Kick-off: small pneumatic angular gripper

Builders of assembly and test machines order small grippers from our catalogue, and we have nothing for parts the size of a connector or a watch case. We need a two-jaw pneumatic angular gripper. It bolts to a slide or a robot wrist, and the customer adds his own tips. Plan for 3,000 a year.

**Performance**
- Air at 2 to 8 bar, driven both ways, to grip a part from outside or inside.
- Each jaw opens 20° from parallel and closes at least 2° past it.
- Payload 0.13 kg at 6 bar, held 10 mm beyond the jaw ends, with friction 0.2, a safety factor of two and upward acceleration of 10 m/s².
- Each jaw takes a 30 N static pull along the gripper's axis.
- Four cycles a second, about 10 ms a stroke.
- Jaws return within 0.05 mm.

**Size**
- Closed: 35 × 25 × 80 mm at most. Open jaws may span 50 mm.
- Mass up to 120 g, without tips and fittings.

**Interfaces**
- Base: two M3 screws 15 mm apart, a 7 mm centring sleeve midway, and a 3 mm dowel 12 mm from it, square to the screw line.
- Either wide face: two M4 screws 14.5 mm apart, 6 mm above the base, with 7 mm centring sleeves at the back.
- Two M3 air fittings on one narrow side.
- Two 4 mm round magnetic sensors, up to 18 mm long, for open and closed. They must be exchangeable with the gripper mounted.
- Tips: two M3 screws 8 mm apart, with a 2.5 mm dowel midway.

**Environment**
Indoors, with dust and fine chips falling on the jaw end. The customer should never have to grease it.

We have mills, lathes, grinders and an assembly bench. Our regular suppliers cover castings, forgings, sheet metal, mouldings, profiles, sintered parts, heat treatment, coatings and standard components.

**Design reasoning**

**What the payload asks of a jaw**

I start with the grip. Holding 0.13 kg against gravity plus 10 m/s² takes 0.13 × 19.8 × 2 / (2 × 0.2) = 12.9 N from each jaw. With jaws about 18 mm long, the work sits 28.4 mm from the pivot, so each jaw needs 366 N·mm at 6 bar. Gripping from outside uses the rod side of the piston, which is the weaker side, so that side sets the bore.

**Turning a short stroke into 23 degrees**

A central piston has to swing two jaws. Links would put two pinned joints a side in the drive, each with its own play. A rack on the rod with toothed jaws would need a pitch radius of 11.1 mm for a 4.5 mm stroke. With half a rack and a jaw hub added, it fills nearly all the permitted 35 mm, and its backlash works against the 0.05 mm. I choose one cross pin on the rod, running in an open slot in each jaw's arm.

The pivots stand at x = ±10.5 mm. The pin travels from 4.4 mm below them to 0.1 mm above, so each jaw turns atan(4.4/10.5) + atan(0.1/10.5) = 23.3°. I set the arm so that 3.0° of this lies past parallel and 20.3° is opening.

The torque on one jaw is half the piston force × 10.5 / cos² of the slot's angle. It is lowest with the jaws open. A 12 mm bore with a 6 mm rod gives 51 N at 6 bar, or 302 N·mm with parallel jaws before friction, which is too little. A 20 mm bore with a guide register 3 mm larger leaves 1 mm of wall in a 25 mm body. A 16 mm bore has 173 mm² on the rod side and gives 104 N. That is 614 N·mm at parallel and 544 N·mm fully open. I estimate 73% efficiency, which leaves about 448 and 397 N·mm.

**A cylinder closed at the host's end**

A through bore would need a sealed cap just where the host's screws, sleeves and dowels go. I bore the body blind from the jaw end instead and leave a 10.5 mm floor for the mounting holes. Piston, rod and guide then go in as one cartridge, and the head traps them.

The body is 30 × 22 × 42 mm in 6063-T6. The sensor grooves are 4.2 mm round behind 3 mm mouths and run its full length. An extruded profile gives them directly, and 3,000 bodies a year use over 120 m of it. The shop saws, drills and bores it, and a supplier hard anodises it. Head and host plate close the grooves' ends, so each groove has its lips cut away over 19 mm at one end. A sensor is laid in there and slid under the remaining lips.

Each M3 port feeds a 1 mm drilling. The lower one enters beside a 1 mm boss under the piston, so air reaches the piston even when it is seated. The upper one enters the 17 mm guide seat, so the piston seal never rubs across it. At 450 mm/s the piston sweeps 201 × 450 = 90 cm³/s, or about 115 m/s through 0.785 mm².

**Keeping the rod straight when one jaw does the work**

With both jaws loaded, the sideways forces on the pin cancel. If one jaw carries everything at 8 bar, the side force is greatest as the jaws start to open: 161 × tan 22.7° = 67 N. An acetal sleeve above, bearing over 5.5 mm, and a split PTFE ring on the piston take it, about 23 mm apart. They see about 98 and 30 N, or 3.0 and 0.8 MPa. The piston's 15.6 mm skirt stays off the bore.

The piston is turned 6061-T6. It carries a four-lobed seal and a bonded ring magnet, held loosely under a 304 washer. The 303 rod and the washer are non-magnetic, so they don't short the field. An M3 screw joins piston to rod, and a small O-ring blocks the leak path along it. The guide is turned 6061-T6 and holds a cup seal and the sleeve. Dirt that settles on the rod would be drawn up to 4.5 mm into the sleeve at each closing, so a 1 mm rubber wiper lies in a pocket in the sleeve's flange, trapped by the head. It presses on the rod with about 2 N and drags by about 1 N, which the 73% allows for.

Opening ends on a polyurethane bumper against the guide. Closing without a workpiece ends metal to metal, with the boss on the bore floor.

**Jaws that share one pin**

Each arm is thinned to 2.4 mm at its end, so two identical jaws overlap inside the rod's fork. At 8 bar the pin pushes each jaw with 80.4 / cos 22.7° = 87 N, or 174 N if one jaw takes everything. The upper prong is 1.55 mm deep at the slot's relief and is loaded 1.73 mm further out, so bending is at most 174 × 1.73 / (2.4 × 1.55² / 6) ≈ 313 MPa. Even doubled for the relief's 0.8 mm radius, that is 626 MPa, and O1 at 58 HRC yields above 1,500 MPa. Fatigue has still to be worked out.

Contact is the harder case. A 3 mm pin on a flat, 2.4 mm long, sees about 750 MPa when gripping at 6 bar and about 940 MPa when starting to open at 8 bar, or 1,330 MPa if one jaw takes everything. Rollers would lower the sliding wear, but they would widen the drive slot and thin its prongs. I take O1 tool steel at 58 HRC, milled, then ground on the faces, pivot bore and drive slot. It is nickel plated, with bore and slot left bare.

The pivots are 3 mm hardened dowels. With the work 10 mm beyond the jaw ends, the worst pivot load comes when one jaw takes everything as it starts to open at 8 bar. It combines 161 + 30 N along the axis with 67 + 70 N across it, so 235 N, or 235 / (3 × 4.33) = 18 MPa in the jaw. A pin pressed into both cheeks could draw them onto the jaw. So it slides through the front cheek and is tight only in the back one, where it stops on a floor with a knock-out hole.

The head is 6061-T6, sawn from a T-profile, slotted 5 mm wide and anodised. Its flat-sided opening keeps the fork from turning by more than about 2°. Four M2 screws hold it. At 8 bar they share about 161 N from the piston on its open stop and 60 N of pull on the jaws, or 55 N each. A moulded acetal cover snaps between the jaws.

**Assembly and service**

1. Press the drive pin into the fork. Slide on the guide with its seals, sleeve and wiper, then bumper, washer and piston, and tighten the M3 screw to 0.6 N·m.
2. Press the head dowel into the body, then grease the cartridge and push it in.
3. Lower the head over the fork and tighten its screws to 0.25 N·m.
4. Feed each jaw in from its side along the drive slot, then press its pivot pin to the floor with the back cheek supported.
5. Snap in the cover.

For service, the air is first let out of both chambers, at the check valves' hand vents. A blade in the back cheek's notch then lifts the cover, and the pivot pins are driven out from behind. There is no wiring inside. Tubes and sensor leads belong to the host.

**Check against the brief**

- Closed size: met, 30 × 22 × 70.1 mm. Open span: met, 41.2 mm.
- Mass: met by estimate, 100 g.
- Jaw angles: met inward, 3.0°. The 20.3° outward isn't sure: 0.05 mm less pin travel takes the 0.3°, so the tolerances of bumper, guide, rod and head have to be added up.
- Payload: not shown. The weakest position needs 67% efficiency against my estimate of 73%. The friction of seals, pins and slots has to be calculated, then tested.
- 30 N pull: met. Even if the pin's 2.2 mm seat in the back cheek took the whole pivot load, it would see 235 / (3 × 2.2) = 36 MPa, and 6061-T6 yields at about 240 MPa.
- 8 bar: met. The 2.1 mm web between guide seat and sensor groove sees about 0.8 × 8.5 / 2.1 = 3.2 MPa, against a yield of about 170 MPa. Smooth motion at 2 bar depends on seal friction and is to be tested.
- Four cycles a second and 10 ms a stroke: to be tested.
- Return within 0.05 mm: to be tested. Pivot and drive slot each have 0.012 to 0.018 mm of play, which the lever turns into up to 0.07 mm at the jaw end. If the air doesn't always take it up the same way, both fits must be closer.
- Mounting, air and tip interfaces: met, with screws 15, 14.5 and 8 mm apart, the base dowel at 12 mm and both M3 ports on one narrow side.
- Sensors: met for size and exchange. Switching points to be tested.
- Dust: missed at the jaw slot's ends. The cover keeps dirt that falls on it off the drive pin, and the rod has a wiper. But an open jaw leaves a gap of about 3 × 5 mm between itself and the cover, and the slot is open below each hub. A fixed shield can't close the gap, because the jaw swings through it. A shield that moves with each jaw, goes on after it and doesn't shut chips in has still to be worked out, and the model doesn't have one. Before release, shields and wiper are to be tested under falling chips and, for the wiper's drag, at full payload.
- No greasing: to be tested, with the drive slots as the likely limit.
- 3,000 a year: not shown. It takes 6,000 ground jaws, and the machine hours are still to be reckoned.

Two weak points remain. The gripper has no spring or lock, so its grip is lost when the chambers are vented, and a part flung from a moving wrist can hit someone. A pilot-operated check valve with a hand vent for each tube therefore comes in the box, and the instructions have both fitted close to the ports before the gripper is used. Before release we must test how long the grip then holds with the supply cut and what the valves add to the stroke time. And closing on nothing has no cushion. That stays open: a buffer between boss and bore floor must be added before release.

design.py (build123d, millimetres) builds the pieces and their assembly, and ends with product, the parts list, where each made piece names the folder of its shop programs. Its other words: bodies: what moves as one, the first standing still; joins: how the copies of a body hold; joints: a tree, each at 0 in the pose drawn; flexible: thin and springy; stops: copies that meet at the end of a range; loops: pins that close a linkage; order: each copy with the way it comes from, and how far; show: about six seconds of the product at work; stands: false if it is held, hung or bolted down; mounted: what a wall, door or bench holds; along: threaded on before the wire is fixed; yearly: how many are made in a year; spec: the ratings, loads, sizes and flows of such a product; drives: what moves each axis; tools: tool points with their payload.

FILE: design.py
"""Two-jaw pneumatic angular gripper: 16 mm bore, double acting, 2 to 8 bar, 20 degrees a finger."""

from math import atan, degrees, radians, sqrt, tan

from build123d import *


# Fits and edges
RUNNING = 0.05
SEAT_PLAY = 0.08  # leaves room for the anodising
PIN_PLAY = 0.02  # ground and left unplated; 0.012 to 0.018 on an m6 pin
PIN_PRESS = 0.016  # reamed P7 for an m6 pin
NICKEL, ANODISE = 0.005, 0.01  # coats of fingers and head; half of the anodising grows outward
LEAD_IN = 0.5
EDGE = 0.3
SMALL_EDGE = 0.2
SEAL_LEAD_ANGLE = 30
DRILL_POINT = 140
PITCH = {2: 0.4, 3: 0.5, 4: 0.7}
THREAD_MOUTH = 0.25

# Body
WIDTH = 30
THICKNESS = 22
BODY_H = 42
BEVEL = 0.4
MOUNT_THREAD, MOUNT_X, MOUNT_Z = 4, 7.25, 6  # M4 side mounting
MOUNT_DEPTH = 8  # tapped from both faces
BASE_THREAD, BASE_Y, BASE_DEPTH, BASE_DRILLED = 3, 7.5, 6, 7.5  # M3 base mounting
CENTRING_D, CENTRING_DEPTH = 7, 1.6  # 7 H8 seats of ZBH-7 centring sleeves, one in the base and a pair in the back
CLOCK_D, CLOCK_X, CLOCK_DEPTH, CLOCK_DRILLED = 3, 12, 4, 5  # 3 H7 hole for the ISO 2338 dowel that clocks the base
SENSOR_D, SENSOR_MOUTH, SENSOR_LIP_R = 4.2, 3, 0.4  # C-slots for 4 mm round proximity sensors
SENSOR_X, SENSOR_Y = -12.4, 2.9  # on a narrow side, clear of the mounting holes
WINDOW_W, WINDOW_L = 4.4, 19  # a sensor up to 18 long is laid in here and slid under the lips, its lead out through the mouth
BORE_D, BORE_FLOOR, BORE_TOP = 16, 10.5, 26
SEAT_D, SEAT_LEAD = 17, 0.4  # the guide's seat
REGISTER_D, REGISTER_DEPTH = 19, 3  # takes the guide's flange and the head's spigot
PORT_THREAD, PORT_DEPTH, PORT_DRILLED, THROTTLE_D = 3, 4, 5, 1  # M3 air ports
OPEN_PORT_Z, CLOSE_PORT_Z = 11.2, 28.2

# Head
HEAD_H = 14.3
FLANGE_H, SCREW_SEAT_H = 3.2, 1.8
CHEEK_W, CHEEK_R = 29, 5
CHEEKS_T = 14  # over both cheeks
JAW_SLOT_W, JAW_SLOT_FLOOR = 5, 2.5  # 5 H8
MOUTH_R, MOUTH_FOOT = 4, 5.5  # the slot's lead-in is slightly hollow, and runs out at this height
FORK_ROOM_L, FORK_ROOM_R, FORK_PLAY = 10.2, 2.1, 0.2  # its flat walls clock the fork within 2 degrees
PROFILE_R = 0.4
SCREW_THREAD, SCREW_X, NOTCH_R = 2, 13, 2.4
SCREW_Y, SCREW_L, SCREW_CLEAR_D, SCREW_DEPTH, SCREW_DRILLED = 8.5, 8, 2.2, 7, 8.2
DOWEL_D, DOWEL_L, DOWEL_X, DOWEL_DEPTH, DOWEL_DRILLED, DOWEL_CLEAR_D = 2.5, 6, 12.3, 4, 5, 2.55  # clocks the head
REAM_STOCK = 0.2
PIVOT_D, PIVOT_X, PIVOT_Z = 3, 10.5, 51.5
PIVOT_SLIP_D, PIVOT_SEAT_D = 3.01, 2.98  # the m6 pin slides through the front cheek and is tight in the back one (R7)
PIVOT_PROUD, PIVOT_DOME_R, PIVOT_END_R = 0.7, 3, 0.5  # the domed end stands in its recess
PIVOT_TAPER_L, PIVOT_TAPER_ANGLE = 0.8, 15  # the pin's leading end
PIVOT_FLOOR_D, PIVOT_UNREAMED, KNOCK_OUT_D = 2.85, 0.5, 1.6  # the pin stops on a floor, with a hole to vent it and drive it out
RECESS_D = 4.2
PIVOT_L, RECESS_DEPTH = 12, 1.2
SPIGOT_H = 1.5

# Finger, about its pivot
FINGER_W, FINGER_L, FINGER_CRANK, TIP_R = 7, 18.4, 0.7, 0.7
FINGER_T = JAW_SLOT_W - RUNNING - ANODISE - 2 * NICKEL  # keeps its running play once both are coated
HUB_R = FINGER_CRANK + FINGER_W / 2
TIP_SCREW_D, TIP_DOWEL_D, TIP_DOWEL_Z, TIP_PITCH = 3.2, 2.52, 11.6, 4  # a gripping tip takes two M3 screws and a dowel; 2.5 H8 once plated
NECK_Z, NECK_ANGLE, NECK_R = 7.4, 13, 8
ROOT_R = 2.2
ARM_L, ARM_W, PRONG_R = 12.5, 6.4, 0.8
LAP_START, LAP_T, LAP_R = 7.5, 2.4, 0.5  # the two arms overlap on the drive pin
RELIEF_L, RELIEF_W = 3.3, 1.6  # run-out for the wheel that grinds the drive slot's flanks
SLOT_END_PLAY = 0.15  # behind the drive pin, with the fingers open
CLOSED_LEAN = 3

# Piston, guide ring, magnet, washer and bumper
STROKE = 4.5
PISTON_D, PISTON_H = 15.6, 11.5  # only its guide ring and its seal touch the bore
BOSS_D, BOSS_H = 9, 1  # the closed stop, with air all round it
X_RING_CORD, SEAL_GROOVE_W = 1.78, 2.2  # AS568 section
PISTON_GROOVE_D, PISTON_GROOVE_Z = 13, 5.3
RING_GROOVE_D, RING_GROOVE_W, RING_GROOVE_Z = 12.9, 2.5, 2  # ISO 10766 housing of a guide ring
RING_W, RING_GAP = 2.4, 1
MAGNET_OD, MAGNET_ID, MAGNET_H, MAGNET_PLAY = 15, 10, 3, 0.15
WASHER_OD, WASHER_ID, WASHER_T = 15, 4.8, 1.5
BUMPER_D, BUMPER_ID, BUMPER_T = 11, 5.7, 1
PISTON_THREAD, PISTON_SCREW_L, PISTON_CLEAR_D, SCREW_WELL_D, SCREW_WELL_DEPTH = 3, 10, 3.4, 6, 3.4
O_RING_CORD, GLAND_D, GLAND_DEPTH = 1, 6, 1.4  # shuts the way from chamber to chamber along the piston screw

# Piston rod
ROD_D = 6
PILOT_D, PILOT_L, PILOT_PLAY, PILOT_SEAT_DEPTH = 4.5, 5, 0.03, 4
ROD_THREAD_DEPTH, ROD_DRILLED = 6.5, 8
FORK_W, FORK_T, FORK_L, FORK_SLOT_W, FORK_SLOT_DEPTH = 6.5, 10.4, 9, 5.2, 7
DRIVE_PIN_D, DRIVE_PIN_L, DRIVE_PIN_INSET = 3, 10, 3  # its taper and its dome lie beyond its seats in the fork's legs
DRIVE_DROP = 4.4  # the drive pin lies this far below the pivots when the fingers are closed

# Rod guide, sleeve and wiper
GUIDE_FLANGE_D, GUIDE_FLANGE_H, GUIDE_HOLE_D = 18.8, 1.4, 6.3  # 0.1 of end play lets the head seat on the body; the air holds the guide up
GUIDE_GROOVE_D, GUIDE_GROOVE_Z = 14.1, 2
CUP_OD, CUP_H, CUP_FLOOR = 10, 3, 1.7  # housing of a 6 x 10 x 3 rod seal
SLEEVE_L, SLEEVE_FLANGE_D, SLEEVE_FLANGE_H, SLEEVE_RECESS_D, SLEEVE_RECESS_DEPTH = 6.5, 14.6, 2, 14.8, 2.05
WIPER_D, WIPER_ID, WIPER_T, WIPER_PLAY = 12.8, 5.7, 1, 0.2  # lies in the sleeve's flange, whose rim takes the rod seal's thrust to the head

# Dust cover
COVER_L, COVER_W, COVER_T, COVER_R, COVER_PLAY, DRAFT = 14, 12, 1, 1.5, 0.1, 1  # lies on both cheeks from end to end
HOOK_X, HOOK_W, HOOK_T, HOOK_L = 4.7, 1.6, 0.8, 4  # four snap hooks
HOOK_WINDOW_W = 2.2  # the mould reaches each barb through the plate's edge
PRY_W, PRY_DEPTH = 3, 1.6  # a notch across the back cheek lets a blade under the cover
BARB, BARB_LAND, BARB_LEAD = 0.5, 0.2, 0.9  # 30 degrees going in, 45 coming out
HOOK_ROOM_DEPTH, CATCH_L, CATCH_W, CATCH_R = 6.8, 15.6, 11.8, 3  # the hooks' room and its undercut in the cheeks

# Heights and angles that follow, with the fingers closed
WASHER_Z = BORE_FLOOR + PISTON_H
BUMPER_Z = WASHER_Z + WASHER_T
ROD_Z = BUMPER_Z - PILOT_L
DRIVE_PIN_Z = PIVOT_Z - DRIVE_DROP
ROD_L = DRIVE_PIN_Z + DRIVE_PIN_INSET - ROD_Z
MAGNET_SEAT = PISTON_H - MAGNET_H - MAGNET_PLAY
REGISTER_Z = BODY_H - REGISTER_DEPTH
GUIDE_Z = BUMPER_Z + BUMPER_T + STROKE
GUIDE_D, GUIDE_L = SEAT_D - SEAT_PLAY, BODY_H - SPIGOT_H - GUIDE_Z
SLEEVE_D = CUP_OD - RUNNING
SPIGOT_D = REGISTER_D - SEAT_PLAY
FORK_ROOM_W = FORK_T + FORK_PLAY
MOUTH_OFFSET = sqrt(MOUTH_R ** 2 - (JAW_SLOT_W / 2 + LEAD_IN) ** 2)
PIVOT_DEPTH = PIVOT_L - PIVOT_PROUD
RECESS_Y = RECESS_DEPTH - CHEEKS_T / 2
DRIVE_SLOT_W = DRIVE_PIN_D + PIN_PLAY
DRIVE_SLOT_START = PIVOT_X - DRIVE_PIN_D / 2 - SLOT_END_PLAY + RELIEF_W / 2
HOOK_Y = FORK_ROOM_W / 2 - COVER_PLAY
CATCH_H = HOOK_ROOM_DEPTH - COVER_T - HOOK_L
HOOK_LEAN = HOOK_L * tan(radians(DRAFT))
BARB_CREST = HOOK_L + BARB - HOOK_LEAN
COVER_Z = BODY_H + HEAD_H - COVER_T
ARM_SLOPE = degrees(atan(DRIVE_DROP / PIVOT_X)) - CLOSED_LEAN
SWING = degrees(atan(DRIVE_DROP / PIVOT_X) + atan((STROKE - DRIVE_DROP) / PIVOT_X))

QUADRANTS = [(1, 1), (-1, 1), (-1, -1), (1, -1)]
SCREW_PLACES = [(i * SCREW_X, j * SCREW_Y) for i, j in QUADRANTS]
STANDING = (Align.CENTER, Align.CENTER, Align.MIN)
HANGING = (Align.CENTER, Align.CENTER, Align.MAX)


def point_length(d):
    """Length of a drill's point."""
    return d / 2 / tan(radians(DRILL_POINT / 2))


def seal_lead(step):
    """Length of the cone that leads a seal over a radial step."""
    return step / tan(radians(SEAL_LEAD_ANGLE))


def rims(part, *places):
    """The circular edges of a turned shape at the given (diameter, z)."""
    circles = part.edges().filter_by(GeomType.CIRCLE)
    return [e for e in circles for d, z in places if abs(2 * e.radius - d) < 1e-4 and (e.arc_center - Vector(0, 0, z)).length < 1e-4]


def blind_hole(d, depth, drill_d, drilled, mouth=THREAD_MOUTH):
    """The room of a chamfered hole that is tapped or reamed to d, with its deeper drilling."""
    r, core = d / 2, drill_d / 2
    with BuildPart() as hole:
        with BuildSketch(Plane.XZ):
            Polygon((0, 0), (0, -drilled - point_length(drill_d)), (core, -drilled), (core, -depth), (r, -depth), (r, -mouth), (r + mouth, 0), align=None)
        revolve(axis=Axis.Z)
    return hole.part


def tapped_hole(thread, depth, drilled):
    return blind_hole(thread, depth, thread - PITCH[thread], drilled)


def centring_seat():
    """The room of a centring sleeve's chamfered seat."""
    with BuildPart() as seat:
        Cylinder(CENTRING_D / 2, CENTRING_DEPTH, align=HANGING)
        Cone(CENTRING_D / 2, CENTRING_D / 2 + EDGE, EDGE, align=HANGING)
    return seat.part


def footprint():
    """The bevelled outline that body and head share."""
    with BuildSketch() as outline:
        Rectangle(WIDTH, THICKNESS)
        chamfer(outline.vertices(), BEVEL)
    return outline.sketch


def body_section():
    """The body's extruded profile."""
    with BuildSketch() as section:
        add(footprint())
        with Locations((SENSOR_X, SENSOR_Y), (SENSOR_X, -SENSOR_Y)):
            Circle(SENSOR_D / 2, mode=Mode.SUBTRACT)
            Rectangle(SENSOR_D, SENSOR_MOUTH, align=(Align.MAX, Align.CENTER), mode=Mode.SUBTRACT)
        fillet([v for v in section.vertices() if v.X < SENSOR_X and abs(v.Y) < SENSOR_Y + SENSOR_D / 2], SENSOR_LIP_R)
    return section.sketch


def make_body():
    bore, seat, register = BORE_D / 2, SEAT_D / 2, REGISTER_D / 2
    with BuildPart() as body:
        extrude(body_section(), BODY_H)
        with BuildPart(mode=Mode.INTERSECT) as bevelled:
            Box(WIDTH, THICKNESS, BODY_H, align=STANDING)
            chamfer(bevelled.edges().filter_by(Plane.XY), EDGE)
        # Cylinder bore, guide seat and register, each with its lead-in
        with BuildSketch(Plane.XZ):
            Polygon((0, BORE_FLOOR), (bore, BORE_FLOOR), (bore, BORE_TOP), (seat, BORE_TOP + seal_lead(seat - bore)),
                    (seat, REGISTER_Z - seal_lead(SEAT_LEAD)), (seat + SEAT_LEAD, REGISTER_Z), (register, REGISTER_Z),
                    (register, BODY_H - EDGE), (register + EDGE, BODY_H), (0, BODY_H), align=None)
        revolve(axis=Axis.Z, mode=Mode.SUBTRACT)
        # Head screws and dowel
        with Locations(Plane.XY.offset(BODY_H)):
            with Locations(*SCREW_PLACES):
                add(tapped_hole(SCREW_THREAD, SCREW_DEPTH, SCREW_DRILLED), mode=Mode.SUBTRACT)
            with Locations((DOWEL_X, 0)):
                add(blind_hole(DOWEL_D - PIN_PRESS, DOWEL_DEPTH, DOWEL_D - REAM_STOCK, DOWEL_DRILLED), mode=Mode.SUBTRACT)
        # Air ports, each with a throttle drilling into its end of the bore
        with Locations(Plane.YZ.offset(WIDTH / 2)), Locations((0, OPEN_PORT_Z), (0, CLOSE_PORT_Z)):
            add(tapped_hole(PORT_THREAD, PORT_DEPTH, PORT_DRILLED), mode=Mode.SUBTRACT)
            Hole(THROTTLE_D / 2, WIDTH / 2)
        # Sensor windows, away from where each sensor is clamped: at the jaw end for the one that reports closed, at the base for the one that reports open
        with BuildSketch(Plane.YZ.offset(SENSOR_X)), Locations((SENSOR_Y, BODY_H), (-SENSOR_Y, 0)):
            SlotCenterToCenter(2 * WINDOW_L, WINDOW_W, rotation=90)
        extrude(amount=-SENSOR_D, mode=Mode.SUBTRACT)
        # Side mounting, located by two sleeves in the back
        for side in (1, -1):
            with Locations(*[Plane((x, side * THICKNESS / 2, MOUNT_Z), z_dir=(0, side, 0)) for x in (MOUNT_X, -MOUNT_X)]):
                add(tapped_hole(MOUNT_THREAD, MOUNT_DEPTH, THICKNESS), mode=Mode.SUBTRACT)
                if side == 1:
                    add(centring_seat(), mode=Mode.SUBTRACT)
        # Base mounting, centred by a sleeve and clocked by a dowel
        with Locations(Rotation(180, 0, 0)):
            add(centring_seat(), mode=Mode.SUBTRACT)
            with Locations((CLOCK_X, 0)):
                add(blind_hole(CLOCK_D, CLOCK_DEPTH, CLOCK_D - REAM_STOCK, CLOCK_DRILLED, EDGE), mode=Mode.SUBTRACT)
            with Locations((0, BASE_Y), (0, -BASE_Y)):
                add(tapped_hole(BASE_THREAD, BASE_DEPTH, BASE_DRILLED), mode=Mode.SUBTRACT)
    return body.part


def head_section(underside=0):
    """The head's extruded T-profile, in (y, z)."""
    with BuildSketch() as section:
        with Locations((0, underside)):
            Rectangle(THICKNESS, FLANGE_H - underside, align=(Align.CENTER, Align.MIN))
        Rectangle(CHEEKS_T, HEAD_H, align=(Align.CENTER, Align.MIN))
        fillet([v for v in section.vertices() if v.Y > SCREW_SEAT_H], PROFILE_R)
    return section.sketch


def slot_mouth():
    """The room of the lead-in that runs along the jaw slot's edges: up one end, over the top and down the other."""
    x, top = CHEEK_W / 2 + MOUTH_OFFSET, HEAD_H + MOUTH_OFFSET
    with BuildPart() as mouth:
        with BuildLine(Plane.XZ) as way:
            FilletPolyline((x, MOUTH_FOOT), (x, top), (-x, top), (-x, MOUTH_FOOT), radius=CHEEK_R + MOUTH_OFFSET)
        with BuildSketch(Plane.XY.offset(MOUTH_FOOT)), Locations((x, 0)):
            Circle(MOUTH_R)
        sweep(path=way.line)
        with Locations((x, 0, MOUTH_FOOT), (-x, 0, MOUTH_FOOT)):
            Sphere(MOUTH_R, arc_size2=0, align=HANGING)
    return mouth.part


def make_head():
    with BuildPart() as head:
        extrude(Plane.YZ * head_section(), WIDTH / 2, both=True)
        chamfer(head.edges().group_by(Axis.Z)[0], SMALL_EDGE)
        extrude(footprint(), HEAD_H, mode=Mode.INTERSECT)
        # Round-cornered cheeks, with the fingers' slot between them
        with BuildSketch(Plane.XZ) as front:
            Rectangle(CHEEK_W, HEAD_H, align=(Align.CENTER, Align.MIN))
            fillet(front.vertices().group_by(Axis.Y)[-1], CHEEK_R)
            Rectangle(WIDTH, SCREW_SEAT_H, align=(Align.CENTER, Align.MIN))
        extrude(amount=THICKNESS, both=True, mode=Mode.INTERSECT)
        with Locations((0, 0, JAW_SLOT_FLOOR)):
            Box(WIDTH, JAW_SLOT_W, HEAD_H, align=STANDING, mode=Mode.SUBTRACT)
        add(slot_mouth(), mode=Mode.SUBTRACT)
        # Screw notches, which run up the cheeks as shallow scallops
        with BuildSketch(Plane.XY.offset(SCREW_SEAT_H)):
            with GridLocations(2 * (SCREW_X + NOTCH_R), 2 * (SCREW_Y + NOTCH_R), 2, 2):
                RectangleRounded(4 * NOTCH_R, 4 * NOTCH_R, NOTCH_R)
        extrude(amount=HEAD_H, mode=Mode.SUBTRACT)
        with Locations(*SCREW_PLACES):
            Hole(SCREW_CLEAR_D / 2, FLANGE_H)
        # The spigot centres the head and traps guide, sleeve and wiper
        Cylinder(SPIGOT_D / 2, SPIGOT_H, align=HANGING)
        chamfer(rims(head, (SPIGOT_D, -SPIGOT_H)), EDGE)
        # Flat-sided room for the fork, with its lead-in
        with BuildSketch(Plane.XY.offset(-SPIGOT_H)):
            RectangleRounded(FORK_ROOM_L, FORK_ROOM_W, FORK_ROOM_R)
        extrude(amount=SPIGOT_H + HEAD_H, mode=Mode.SUBTRACT)
        chamfer(head.faces().sort_by(Axis.Z)[0].inner_wires()[0].edges(), LEAD_IN)
        with Locations(Location((DOWEL_X, 0, 0), (180, 0, 0))):
            CounterSinkHole(DOWEL_CLEAR_D / 2, DOWEL_CLEAR_D / 2 + EDGE, FLANGE_H, 90)
        # The pivot pins stop on a floor in the back cheek, and are tight only there, so that pressing them in leaves the fingers their side play
        with Locations(*[Plane((x, RECESS_Y, PIVOT_Z - BODY_H), z_dir=(0, -1, 0)) for x in (PIVOT_X, -PIVOT_X)]):
            Cylinder(RECESS_D / 2, RECESS_DEPTH, align=STANDING, mode=Mode.SUBTRACT)
            CounterSinkHole(PIVOT_SLIP_D / 2, PIVOT_D / 2 + EDGE, -RECESS_Y, 90)
            Hole(PIVOT_SEAT_D / 2, PIVOT_DEPTH - PIVOT_UNREAMED)
            Hole(PIVOT_FLOOR_D / 2, PIVOT_DEPTH)
            Hole(KNOCK_OUT_D / 2, CHEEKS_T)
        # Seat of the dust cover with its pry notch, the room for its hooks, and the undercut that they catch in
        for width, depth in ((COVER_W + 2 * COVER_PLAY, COVER_T), (FORK_ROOM_W, HOOK_ROOM_DEPTH)):
            with BuildSketch(Plane.XY.offset(HEAD_H)):
                RectangleRounded(COVER_L + 2 * COVER_PLAY, width, COVER_R + COVER_PLAY)
            extrude(amount=-depth, mode=Mode.SUBTRACT)
        with BuildSketch(Plane.XY.offset(HEAD_H)):
            Rectangle(PRY_W, THICKNESS / 2, align=(Align.CENTER, Align.MIN))
        extrude(amount=-PRY_DEPTH, mode=Mode.SUBTRACT)
        with BuildSketch(Plane.XY.offset(HEAD_H - HOOK_ROOM_DEPTH)):
            RectangleRounded(CATCH_L, CATCH_W, CATCH_R)
        extrude(amount=CATCH_H, mode=Mode.SUBTRACT)
    return head.part


def on_arm(along, across=0):
    """A finger's (x, z) so far from the pivot along its arm, and so far above the arm's centre line."""
    place = Vector(-along, across).rotate(Axis.Z, ARM_SLOPE)
    return place.X, place.Y


def finger_outline():
    """The L-shaped lever: the finger stands on the hub, and the arm points at the rod."""
    inner = FINGER_CRANK - FINGER_W / 2
    neck = Axis((inner, NECK_Z), Vector(0, -1).rotate(Axis.Z, NECK_ANGLE))
    root = neck.intersect(Axis(on_arm(0, ARM_W / 2), on_arm(1)))
    heel = Axis((HUB_R, 0), (0, -1)).intersect(Axis(on_arm(0, -HUB_R), Vector(on_arm(ARM_L, -ARM_W / 2)) - Vector(on_arm(0, -HUB_R))))
    corners = [((HUB_R, FINGER_L), TIP_R), ((inner, FINGER_L), TIP_R), ((inner, NECK_Z), NECK_R), ((root.X, root.Y), ROOT_R),
               (on_arm(ARM_L, ARM_W / 2), PRONG_R), (on_arm(ARM_L, -ARM_W / 2), PRONG_R), ((heel.X, heel.Y), HUB_R)]
    with BuildSketch() as outline:
        Polygon(*[place for place, _ in corners], align=None)
        for place, radius in corners:
            fillet(outline.vertices().sort_by_distance(place)[0], radius)
    return outline.sketch


def make_finger():
    holes = [(0, 0, PIVOT_D + PIN_PLAY), (FINGER_CRANK, TIP_DOWEL_Z, TIP_DOWEL_D),
             (FINGER_CRANK, TIP_DOWEL_Z - TIP_PITCH, TIP_SCREW_D), (FINGER_CRANK, TIP_DOWEL_Z + TIP_PITCH, TIP_SCREW_D)]
    with BuildPart() as finger:
        with BuildSketch(Plane.XZ):
            add(finger_outline())
            for x, z, d in holes:
                with Locations((x, z)):
                    Circle(d / 2, mode=Mode.SUBTRACT)
        extrude(amount=FINGER_T / 2, both=True)
        chamfer([e for e in finger.edges() if abs(e.center().Y) > FINGER_T / 2 - EDGE], EDGE)
        # Half lap at the arm's end, with a lead-in at its tip and at its shoulder
        with BuildSketch(Plane.XY.rotated((0, -ARM_SLOPE, 0))):
            with Locations((-LAP_START, FINGER_T / 2 - LAP_T)):
                RectangleRounded(ARM_L, FINGER_T, LAP_R, align=Align.MAX)
            with Locations((-ARM_L, FINGER_T / 2 - LAP_T), (-LAP_START, -FINGER_T / 2)):
                RegularPolygon(EDGE, 4)
        extrude(amount=ARM_W, both=True, mode=Mode.SUBTRACT)
        # Open slot for the drive pin
        with BuildSketch(Plane.XZ):
            with Locations(on_arm(DRIVE_SLOT_START)):
                Rectangle(ARM_W, DRIVE_SLOT_W, rotation=ARM_SLOPE, align=(Align.MAX, Align.CENTER))
                SlotOverall(RELIEF_L, RELIEF_W, rotation=ARM_SLOPE + 90)
            with Locations(on_arm(ARM_L)):
                RegularPolygon(DRIVE_SLOT_W / 2 + EDGE, 4, rotation=ARM_SLOPE)
        extrude(amount=FINGER_T, both=True, mode=Mode.SUBTRACT)
    return finger.part


def make_piston():
    spigot_d = MAGNET_ID - MAGNET_PLAY
    with BuildPart() as piston:
        Cylinder(BOSS_D / 2, BOSS_H, align=STANDING)
        with Locations((0, 0, BOSS_H)):
            Cylinder(PISTON_D / 2, MAGNET_SEAT - BOSS_H, align=STANDING)
            Cylinder(spigot_d / 2, PISTON_H - BOSS_H, align=STANDING)
        with BuildSketch(Plane.XZ):
            for groove_d, z, width in ((RING_GROOVE_D, RING_GROOVE_Z, RING_GROOVE_W), (PISTON_GROOVE_D, PISTON_GROOVE_Z, SEAL_GROOVE_W)):
                with Locations((groove_d / 2, z)):
                    Rectangle((BORE_D - groove_d) / 2, width, align=Align.MIN)
        revolve(axis=Axis.Z, mode=Mode.SUBTRACT)
        with Locations((0, 0, PISTON_H)):
            CounterBoreHole(PISTON_CLEAR_D / 2, PILOT_D / 2, PILOT_SEAT_DEPTH)
            Hole(GLAND_D / 2, GLAND_DEPTH)
        Hole(SCREW_WELL_D / 2, SCREW_WELL_DEPTH)
        chamfer(rims(piston, (PISTON_D, BOSS_H), (PISTON_D, MAGNET_SEAT), (spigot_d, PISTON_H)), EDGE)
        chamfer(rims(piston, (GLAND_D, PISTON_H)), SMALL_EDGE)
    return piston.part


def fork_section():
    """The flats by which the rod is gripped and clocked."""
    with BuildSketch() as section:
        Rectangle(FORK_W, FORK_T)
        chamfer(section.vertices(), EDGE)
    return section.sketch


def fork_legs():
    """The fork's two legs, with a lead-in at each end of the slot between them."""
    with BuildSketch() as legs:
        add(fork_section())
        Rectangle(FORK_T, FORK_SLOT_W, mode=Mode.SUBTRACT)
        chamfer(legs.vertices().group_by(lambda v: abs(v.Y))[0], LEAD_IN)
    return legs.sketch


def make_piston_rod():
    pilot_d, shank_d = PILOT_D - PILOT_PLAY, ROD_D - RUNNING
    with BuildPart() as rod:
        Cylinder(pilot_d / 2, PILOT_L, align=STANDING)
        chamfer(rims(rod, (pilot_d, 0)), EDGE)
        with Locations((0, 0, PILOT_L)):
            Cylinder(shank_d / 2, ROD_L - FORK_L - PILOT_L, align=STANDING)
        extrude(Plane.XY.offset(ROD_L - FORK_L) * fork_section(), FORK_L - FORK_SLOT_DEPTH)
        extrude(Plane.XY.offset(ROD_L - FORK_SLOT_DEPTH) * fork_legs(), FORK_SLOT_DEPTH)
        chamfer(rod.edges().group_by(Axis.Z)[-1], EDGE)
        with Locations(Location((0, -FORK_T / 2, ROD_L - DRIVE_PIN_INSET), (90, 0, 0))):
            CounterSinkHole((DRIVE_PIN_D - PIN_PRESS) / 2, DRIVE_PIN_D / 2 + EDGE, FORK_T, 90)
        with Locations(Rotation(180, 0, 0)):
            add(tapped_hole(PISTON_THREAD, ROD_THREAD_DEPTH, ROD_DRILLED), mode=Mode.SUBTRACT)
    return rod.part


def make_rod_guide():
    recess_floor = GUIDE_L - SLEEVE_RECESS_DEPTH
    with BuildPart() as guide:
        Cylinder(GUIDE_D / 2, GUIDE_L, align=STANDING)
        with Locations((0, 0, GUIDE_L)):
            Cylinder(GUIDE_FLANGE_D / 2, GUIDE_FLANGE_H, align=HANGING)
            CounterBoreHole(CUP_OD / 2, SLEEVE_RECESS_D / 2, SLEEVE_RECESS_DEPTH, GUIDE_L - CUP_FLOOR)
            Hole(GUIDE_HOLE_D / 2)
        with BuildSketch(Plane.XZ), Locations((GUIDE_GROOVE_D / 2, GUIDE_GROOVE_Z)):
            Rectangle(X_RING_CORD, SEAL_GROOVE_W, align=Align.MIN)
        revolve(axis=Axis.Z, mode=Mode.SUBTRACT)
        chamfer(rims(guide, (GUIDE_D, 0), (CUP_OD, recess_floor)), EDGE)
    return guide.part


def make_rod_sleeve():
    """The rod's bearing: a slip fit, so that its bore keeps its size, with its flange trapped under the head."""
    with BuildPart() as sleeve:
        Cylinder(SLEEVE_D / 2, SLEEVE_L, align=STANDING)
        with Locations((0, 0, SLEEVE_L)):
            Cylinder(SLEEVE_FLANGE_D / 2, SLEEVE_FLANGE_H, align=HANGING)
            CounterBoreHole(ROD_D / 2, (WIPER_D + WIPER_PLAY) / 2, WIPER_T)
        chamfer(rims(sleeve, (SLEEVE_D, 0), (ROD_D, SLEEVE_L - WIPER_T)), EDGE)
    return sleeve.part


def snap_hook():
    """One of the cover's hooks, hanging from a window in the plate's +y edge."""
    edge, crest = HOOK_Y, BARB_CREST
    tip = crest + BARB_LAND + BARB_LEAD
    with BuildPart() as hook:
        with BuildSketch(Plane.YZ):
            Polygon((edge, 0), (edge - HOOK_T, 0), (edge - HOOK_T + tip * tan(radians(DRAFT)), -tip), (edge, -tip),
                    (edge + BARB, -crest - BARB_LAND), (edge + BARB, -crest), (edge + HOOK_LEAN, -HOOK_L), align=None)
        extrude(amount=HOOK_W, both=True)
        with BuildSketch(Plane.XZ):
            Trapezoid(HOOK_W, tip, 90 - DRAFT, rotation=180, align=(Align.CENTER, Align.MIN))
        extrude(amount=COVER_W, both=True, mode=Mode.INTERSECT)
    return hook.part


def make_dust_cover():
    with BuildPart() as cover:
        with BuildSketch():
            RectangleRounded(COVER_L, COVER_W, COVER_R)
            with GridLocations(2 * HOOK_X, COVER_W, 2, 2):
                Rectangle(HOOK_WINDOW_W, COVER_W - 2 * HOOK_Y, mode=Mode.SUBTRACT)
        extrude(amount=COVER_T)
        with Locations((HOOK_X, 0), (-HOOK_X, 0)), PolarLocations(0, 2):
            add(snap_hook())
    return cover.part


def flat_ring(outside, inside, height):
    with BuildPart() as ring:
        Cylinder(outside / 2, height, align=STANDING)
        Hole(inside / 2)
    return ring.part


def make_magnet_washer():
    return flat_ring(WASHER_OD, WASHER_ID, WASHER_T)


def make_ring_magnet():
    return flat_ring(MAGNET_OD, MAGNET_ID, MAGNET_H)


def make_guide_ring():
    """The piston's bearing: a split band that is sprung into its groove."""
    with BuildPart() as ring:
        add(flat_ring(BORE_D - SEAT_PLAY, RING_GROOVE_D, RING_W))
        Box(RING_GAP, BORE_D, RING_W, align=(Align.CENTER, Align.MIN, Align.MIN), mode=Mode.SUBTRACT)
    return ring.part


def make_bumper():
    """The open stop, before the rod stretches it."""
    return flat_ring(BUMPER_D, BUMPER_ID, BUMPER_T)


def make_rod_wiper():
    """A flat rubber ring, before the rod stretches it."""
    return flat_ring(WIPER_D, WIPER_ID, WIPER_T)


def make_pilot_seal():
    with BuildPart() as ring:
        Torus((PILOT_D + O_RING_CORD) / 2, O_RING_CORD / 2)
    return ring.part


def x_ring(groove_d):
    """A four-lobed ring as it lies on its groove's floor, before the bore squeezes it."""
    lobe_r, waist = 0.4, 1.4
    with BuildPart() as ring:
        with BuildSketch(Plane.XZ), Locations(((groove_d + X_RING_CORD) / 2, 0)):
            Rectangle(waist, waist)
            with GridLocations(X_RING_CORD - 2 * lobe_r, X_RING_CORD - 2 * lobe_r, 2, 2):
                Circle(lobe_r)
        revolve(axis=Axis.Z)
    return ring.part


def make_piston_seal():
    return x_ring(PISTON_GROOVE_D)


def make_guide_seal():
    return x_ring(GUIDE_GROOVE_D)


def make_rod_seal():
    """A cup seal whose lips point down, toward the pressure, and spread into rod and housing."""
    inner, outer = ROD_D / 2, CUP_OD / 2
    spread, lip, lip_z, web_z = 0.25, 0.6, 0.4, 1.7
    with BuildPart() as seal:
        with BuildSketch(Plane.XZ):
            Polygon((inner, CUP_H), (inner, web_z), (inner - spread, lip_z), (inner, 0), (inner + lip - spread, 0), (inner + lip, web_z),
                    (outer - lip, web_z), (outer - lip + spread, 0), (outer, 0), (outer + spread, lip_z), (outer, web_z), (outer, CUP_H), align=None)
        revolve(axis=Axis.Z)
    return seal.part


def hardened_dowel(d, length):
    """DIN 6325 dowel: tapered at the end that leads, domed at the other."""
    r = d / 2
    nose_r, rim_z = r - PIVOT_TAPER_L * tan(radians(PIVOT_TAPER_ANGLE)), length - PIVOT_DOME_R + sqrt(PIVOT_DOME_R ** 2 - r ** 2)
    with BuildPart() as pin:
        with BuildSketch(Plane.XZ) as half:
            with BuildLine():
                Polyline((0, length), (0, 0), (nose_r, 0), (r, PIVOT_TAPER_L), (r, rim_z))
                RadiusArc((0, length), (r, rim_z), PIVOT_DOME_R)
            make_face()
            fillet(half.vertices().sort_by_distance((r, rim_z))[0], PIVOT_END_R)
        revolve(axis=Axis.Z)
    return pin.part


def dowel(d, length):
    with BuildPart() as pin:
        Cylinder(d / 2, length, align=STANDING)
        chamfer(pin.edges().filter_by(GeomType.CIRCLE), d / 10)
    return pin.part


def make_pivot_pin():
    return hardened_dowel(PIVOT_D, PIVOT_L)


def make_drive_pin():
    return hardened_dowel(DRIVE_PIN_D, DRIVE_PIN_L)


def make_head_dowel():
    return dowel(DOWEL_D, DOWEL_L)


def make_head_screw():
    """ISO 14580 M2 low head screw with a T6 socket."""
    head_d, head_h, crown_r, key, key_depth, flute_r, flute_at = 3.8, 1.55, 0.7, 1.75, 0.8, 0.3, 0.95
    with BuildPart() as screw:
        Cylinder(head_d / 2, head_h, align=STANDING)
        fillet(rims(screw, (head_d, head_h)), crown_r)
        Cylinder(SCREW_THREAD / 2, SCREW_L, align=HANGING)
        chamfer(rims(screw, (SCREW_THREAD, -SCREW_L)), SMALL_EDGE)
        with BuildSketch(Plane.XY.offset(head_h)):
            Circle(key / 2)
            with PolarLocations(flute_at, 6):
                Circle(flute_r, mode=Mode.SUBTRACT)
        extrude(amount=-key_depth, mode=Mode.SUBTRACT)
    return screw.part


def make_piston_screw():
    """ISO 4762 M3 socket cap screw."""
    head_d, head_h, key, key_depth = 5.5, 3, 2.5, 1.6
    with BuildPart() as screw:
        Cylinder(head_d / 2, head_h, align=STANDING)
        Cylinder(PISTON_THREAD / 2, PISTON_SCREW_L, align=HANGING)
        chamfer(rims(screw, (head_d, head_h), (PISTON_THREAD, -PISTON_SCREW_L)), EDGE)
        with BuildSketch(Plane.XY.offset(head_h)):
            RegularPolygon(key / 2, 6, major_radius=False)
        extrude(amount=-key_depth, mode=Mode.SUBTRACT)
    return screw.part


if __name__ == "__main__":
    finger, pivot_pin, head_screw = make_finger(), make_pivot_pin(), make_head_screw()
    assembly = Compound(children=[
        Location((0, 0, 0)) * make_body(),  # Body-1
        Location((0, 0, BODY_H)) * make_head(),  # Head-1
        Location((DOWEL_X, 0, BODY_H - DOWEL_DEPTH)) * make_head_dowel(),  # Head dowel-1
        *[Location((x, y, BODY_H + SCREW_SEAT_H)) * head_screw for x, y in SCREW_PLACES],  # Head screw
        Location((0, 0, COVER_Z)) * make_dust_cover(),  # Dust cover-1
        Location((-PIVOT_X, 0, PIVOT_Z), (0, CLOSED_LEAN, 180)) * finger,  # Finger-1
        Location((PIVOT_X, 0, PIVOT_Z), (0, -CLOSED_LEAN, 0)) * finger,  # Finger-2
        *[Location((x, RECESS_Y + PIVOT_DEPTH, PIVOT_Z), (90, 0, 0)) * pivot_pin for x in (-PIVOT_X, PIVOT_X)],  # Pivot pin
        Location((0, 0, GUIDE_Z)) * make_rod_guide(),  # Rod guide-1
        Location((0, 0, GUIDE_Z + GUIDE_GROOVE_Z + SEAL_GROOVE_W / 2)) * make_guide_seal(),  # Guide seal-1
        Location((0, 0, GUIDE_Z + GUIDE_L - SLEEVE_L - CUP_H)) * make_rod_seal(),  # Rod seal-1
        Location((0, 0, GUIDE_Z + GUIDE_L - SLEEVE_L)) * make_rod_sleeve(),  # Rod sleeve-1
        Location((0, 0, GUIDE_Z + GUIDE_L - WIPER_T)) * make_rod_wiper(),  # Rod wiper-1
        Location((0, 0, BORE_FLOOR)) * make_piston(),  # Piston-1
        Location((0, 0, BORE_FLOOR + PISTON_GROOVE_Z + SEAL_GROOVE_W / 2)) * make_piston_seal(),  # Piston seal-1
        Location((0, 0, BORE_FLOOR + RING_GROOVE_Z)) * make_guide_ring(),  # Guide ring-1
        Location((0, 0, WASHER_Z - GLAND_DEPTH / 2)) * make_pilot_seal(),  # Pilot seal-1
        Location((0, 0, BORE_FLOOR + SCREW_WELL_DEPTH), (180, 0, 0)) * make_piston_screw(),  # Piston screw-1
        Location((0, 0, BORE_FLOOR + MAGNET_SEAT)) * make_ring_magnet(),  # Ring magnet-1
        Location((0, 0, WASHER_Z)) * make_magnet_washer(),  # Magnet washer-1
        Location((0, 0, BUMPER_Z)) * make_bumper(),  # Bumper-1
        Location((0, 0, ROD_Z)) * make_piston_rod(),  # Piston rod-1
        Location((0, DRIVE_PIN_L / 2, DRIVE_PIN_Z), (90, 0, 0)) * make_drive_pin(),  # Drive pin-1
    ])

UP, DOWN, FRONT = [0, 0, 1], [0, 0, -1], [0, -1, 0]
GRIP_Z = PIVOT_Z + TIP_DOWEL_Z

product = {
    "name": "Pneumatic angular gripper, 16 mm bore",
    "yearly": 3000,
    "pieces": {
        "Body": {"folder": "body", "material": "aluminium 6063-T6", "finish": "anodised aluminium"},
        "Head": {"folder": "head", "material": "aluminium 6061-T6", "finish": "anodised aluminium"},
        "Finger": {"folder": "finger", "material": "tool steel O1", "finish": "#727c7e nickel"},
        "Piston": {"folder": "piston", "material": "aluminium 6061-T6", "finish": "aluminium"},
        "Piston rod": {"folder": "piston_rod", "material": "stainless steel 303", "finish": "stainless steel"},
        "Rod guide": {"folder": "rod_guide", "material": "aluminium 6061-T6", "finish": "aluminium"},
        "Rod sleeve": {"folder": "rod_sleeve", "material": "acetal (POM)", "finish": "white plastic"},
        "Magnet washer": {"folder": "magnet_washer", "material": "stainless steel 304", "finish": "stainless steel"},
        "Dust cover": {"folder": "dust_cover", "material": "acetal (POM)", "finish": "grey plastic"},
        "Pivot pin": {"bought": "hardened dowel pin DIN 6325 3 m6 x 12", "material": "bearing steel 100Cr6", "finish": "steel"},
        "Drive pin": {"bought": "hardened dowel pin DIN 6325 3 m6 x 10", "material": "bearing steel 100Cr6", "finish": "steel"},
        "Head dowel": {"bought": f"ISO2338 {DOWEL_D}x{DOWEL_L}"},
        "Head screw": {"bought": f"hexalobular socket low head screw M{SCREW_THREAD} x {SCREW_L}, ISO 14580, class 8.8", "material": "bolt steel 23MnB4", "finish": "zinc steel",
                       "threads": [{"male": True, "d": SCREW_THREAD, "pitch": PITCH[SCREW_THREAD], "from": [0, 0, 0], "to": [0, 0, -SCREW_L]}]},
        "Piston screw": {"bought": f"ISO4762 M{PISTON_THREAD}x{PISTON_SCREW_L}"},
        "Piston seal": {"bought": "X-ring seal 12.42 x 1.78 NBR 70", "material": "rubber NBR", "finish": "black rubber"},
        "Guide ring": {"bought": "split piston guide ring 16 x 12.9 x 2.5, carbon-filled PTFE", "material": "PTFE", "finish": "dark grey plastic", "flexible": True},
        "Pilot seal": {"bought": f"ORING {PILOT_D}x{O_RING_CORD}", "material": "rubber NBR"},
        "Guide seal": {"bought": "X-ring seal 14 x 1.78 NBR 70", "material": "rubber NBR", "finish": "black rubber"},
        "Rod seal": {"bought": "U-cup lip seal 6 x 10 x 3 NBR 80", "material": "rubber NBR", "finish": "black rubber"},
        "Rod wiper": {"bought": "flat rubber wiper ring 5.7 x 12.8 x 1 NBR 70", "material": "rubber NBR", "finish": "black rubber"},
        "Bumper": {"bought": "polyurethane buffer washer 5.7 x 11 x 1, 90 Shore A", "material": "TPU", "finish": "#d9a441 plastic"},
        "Ring magnet": {"bought": "bonded NdFeB ring magnet 15 x 10 x 3, axially magnetised", "finish": "dark grey plastic", "grams": 1.8},
    },
    "bodies": {
        "housing": ["Body-1"],
        "piston": ["Piston-1", "Piston seal-1", "Guide ring-1", "Pilot seal-1", "Piston screw-1", "Ring magnet-1", "Magnet washer-1", "Bumper-1", "Piston rod-1", "Drive pin-1"],
        "left finger": ["Finger-1"],
        "right finger": ["Finger-2"],
    },
    "joins": [
        ["Pivot pin-1", "Head-1", "press"],
        ["Pivot pin-2", "Head-1", "press"],
        ["Head dowel-1", "Body-1", "press"],
        ["Dust cover-1", "Head-1", "snap"],
        ["Drive pin-1", "Piston rod-1", "press"],
        ["Bumper-1", "Piston rod-1", "press"],  # stretched on by hand, and captive between washer and guide
    ],
    "joints": [
        {"name": "piston", "type": "slide", "on": "housing", "moves": "piston", "at": [0, 0, GUIDE_Z], "axis": UP, "range": [0, STROKE]},
        {"name": "left finger", "type": "hinge", "on": "housing", "moves": "left finger", "at": [-PIVOT_X, 0, PIVOT_Z], "axis": [0, -1, 0], "range": [0, SWING]},
        {"name": "right finger", "type": "hinge", "on": "housing", "moves": "right finger", "at": [PIVOT_X, 0, PIVOT_Z], "axis": [0, 1, 0], "range": [0, SWING]},
    ],
    "loops": [
        {"between": ["left finger", "piston"], "type": "slot", "at": [0, 0, DRIVE_PIN_Z], "axis": [0, 1, 0], "along": [-PIVOT_X, 0, DRIVE_DROP]},
        {"between": ["right finger", "piston"], "type": "slot", "at": [0, 0, DRIVE_PIN_Z], "axis": [0, 1, 0], "along": [PIVOT_X, 0, DRIVE_DROP]},
    ],
    "stops": [
        {"joint": "piston", "at": 0, "between": ["Piston-1", "Body-1"]},
        {"joint": "piston", "at": STROKE, "between": ["Bumper-1", "Rod guide-1"]},
    ],
    # Supply: air at 2 to 8 bar from the host's 5/2 valve, through the two check valves packed with the gripper;
    # the lower port opens the fingers and the upper one closes them.
    # Nothing in the gripper is electric: the piston's magnet works the host's 24 V sensors in the two C-slots.
    # The rod side of the piston, 173 mm2, closes with 104 N at 6 bar and 138 N at 8 bar.
    "drives": [{"joint": "piston", "by": ["Body-1", "Piston-1"], "rated": 104, "peak": 138, "speed": 450, "brake": False}],
    "tools": [{"on": "Finger-2", "at": [PIVOT_X, 0, GRIP_Z], "payload_kg": 0.13}],  # the load hangs between the tips of both fingers
    # Lubricated for life with silicone-free NLGI 2 grease: a thin film of cylinder grease on bore, seals, guide ring and rod,
    # and an extreme-pressure grease with MoS2 in the drive slots and their reliefs, in the pivot bores and on the fingers' hubs.
    "order": [
        {"group": "guide", "steps": [
            {"put": ["Rod guide-1"]},
            {"put": ["Rod seal-1"], "from": UP, "travel": 15},
            {"put": ["Rod sleeve-1"], "from": UP, "travel": 12},
            {"put": ["Rod wiper-1"], "from": UP, "travel": 10},
            {"put": ["Guide seal-1"], "from": DOWN, "travel": 10},
        ]},
        {"group": "piston", "steps": [
            {"put": ["Piston-1"]},
            {"put": ["Piston seal-1"], "from": DOWN, "travel": 10},
            {"put": ["Guide ring-1"], "from": DOWN, "travel": 10},  # spread at its split by the seal's fitting cone
            {"put": ["Pilot seal-1"], "from": UP, "travel": 10},
            {"put": ["Ring magnet-1"], "from": UP, "travel": 10},
        ]},
        {"group": "cartridge", "steps": [
            {"put": ["Piston rod-1"]},
            {"put": ["Drive pin-1"], "from": FRONT, "travel": 14},  # taper first, with a slotted spacer between the fork's legs
            {"put": ["@guide"], "from": DOWN, "travel": 25},  # a fitting cone on the pilot takes the seal over the rod's shoulder
            {"put": ["Bumper-1"], "from": DOWN, "travel": 10},
            {"put": ["Magnet washer-1"], "from": DOWN, "travel": 10},
            {"put": ["@piston"], "from": DOWN, "travel": 10},
            {"put": ["Piston screw-1"], "from": DOWN, "travel": 18},  # 0.6 N m, with threadlocker
        ]},
        {"put": ["Body-1"]},
        {"put": ["Head dowel-1"], "from": UP, "travel": 10},
        {"put": ["@cartridge"], "from": UP, "travel": 35},  # greased, and held by the fork's flats, square to the body
        {"put": ["Head-1"], "from": UP, "travel": 15},  # its flat walls line the fork up with the jaw slot
        {"put": [f"Head screw-{n}" for n in (1, 2, 3, 4)], "from": UP, "travel": 25},  # 0.25 N m, with threadlocker
        # Each finger is greased and fed along its drive slot. With the rod blown out, the slot's end stops it
        # 0.15 past its pivot hole, and the pin's taper draws it back. The pin is pressed to its floor, with the back cheek supported.
        {"put": ["Finger-1"], "from": [-PIVOT_X, 0, DRIVE_DROP], "travel": 22},
        {"put": ["Pivot pin-1"], "from": FRONT, "travel": 20},
        {"put": ["Finger-2"], "from": [PIVOT_X, 0, DRIVE_DROP], "travel": 22},
        {"put": ["Pivot pin-2"], "from": FRONT, "travel": 20},
        {"put": ["Dust cover-1"], "path": [[0, 0, HOOK_ROOM_DEPTH - COVER_T], [0, -THICKNESS, 0]]},  # in service it is unclipped at the notch, with the fingers shut, and lifted level
    ],
    "show": [
        {"move": {"piston": STROKE}, "seconds": 1.2},
        {"move": {"piston": DRIVE_DROP - PIVOT_X * tan(radians(ARM_SLOPE))}, "seconds": 1.5},
        {"move": {"piston": STROKE}, "seconds": 1.2},
        {"move": {"piston": 0}, "seconds": 0.7},
        *[{"move": {"piston": end}, "seconds": 0.35} for end in (STROKE, 0, STROKE, 0)],
    ],
    "stands": False,
    "mounted": ["Body-1"],
    "spec": {
        "size": [WIDTH, THICKNESS, 70],
        "grams": 100,
        "mates": [["Body-1", f"M{MOUNT_THREAD}"], ["Body-1", f"M{PORT_THREAD}"]],
        "work": [{"drive": "piston", "by": "fluid", "out": "right finger", "travel": SWING, "newtons": 800, "rated": 104}],
        "loads": [
            {"in": "Body-1", "bar": 8},
            {"on": "Finger-1", "newtons": 30, "way": [0, 0, 1], "at": [-PIVOT_X, 0, GRIP_Z]},
            {"joint": "right finger", "newton_metres": 1},  # half the opening force at 8 bar, without friction
        ],
        "flows": [
            {"of": "air", "bar": 8, "in": [WIDTH / 2 - 1, 0, OPEN_PORT_Z], "out": [-(BOSS_D + BORE_D) / 4, 0, BORE_FLOOR + BOSS_H / 2], "bore": 0.8},
            {"of": "air", "bar": 8, "in": [WIDTH / 2 - 1, 0, CLOSE_PORT_Z], "out": [-(BUMPER_D + BORE_D) / 4, 0, CLOSE_PORT_Z], "bore": 0.8},
        ],
    },
}
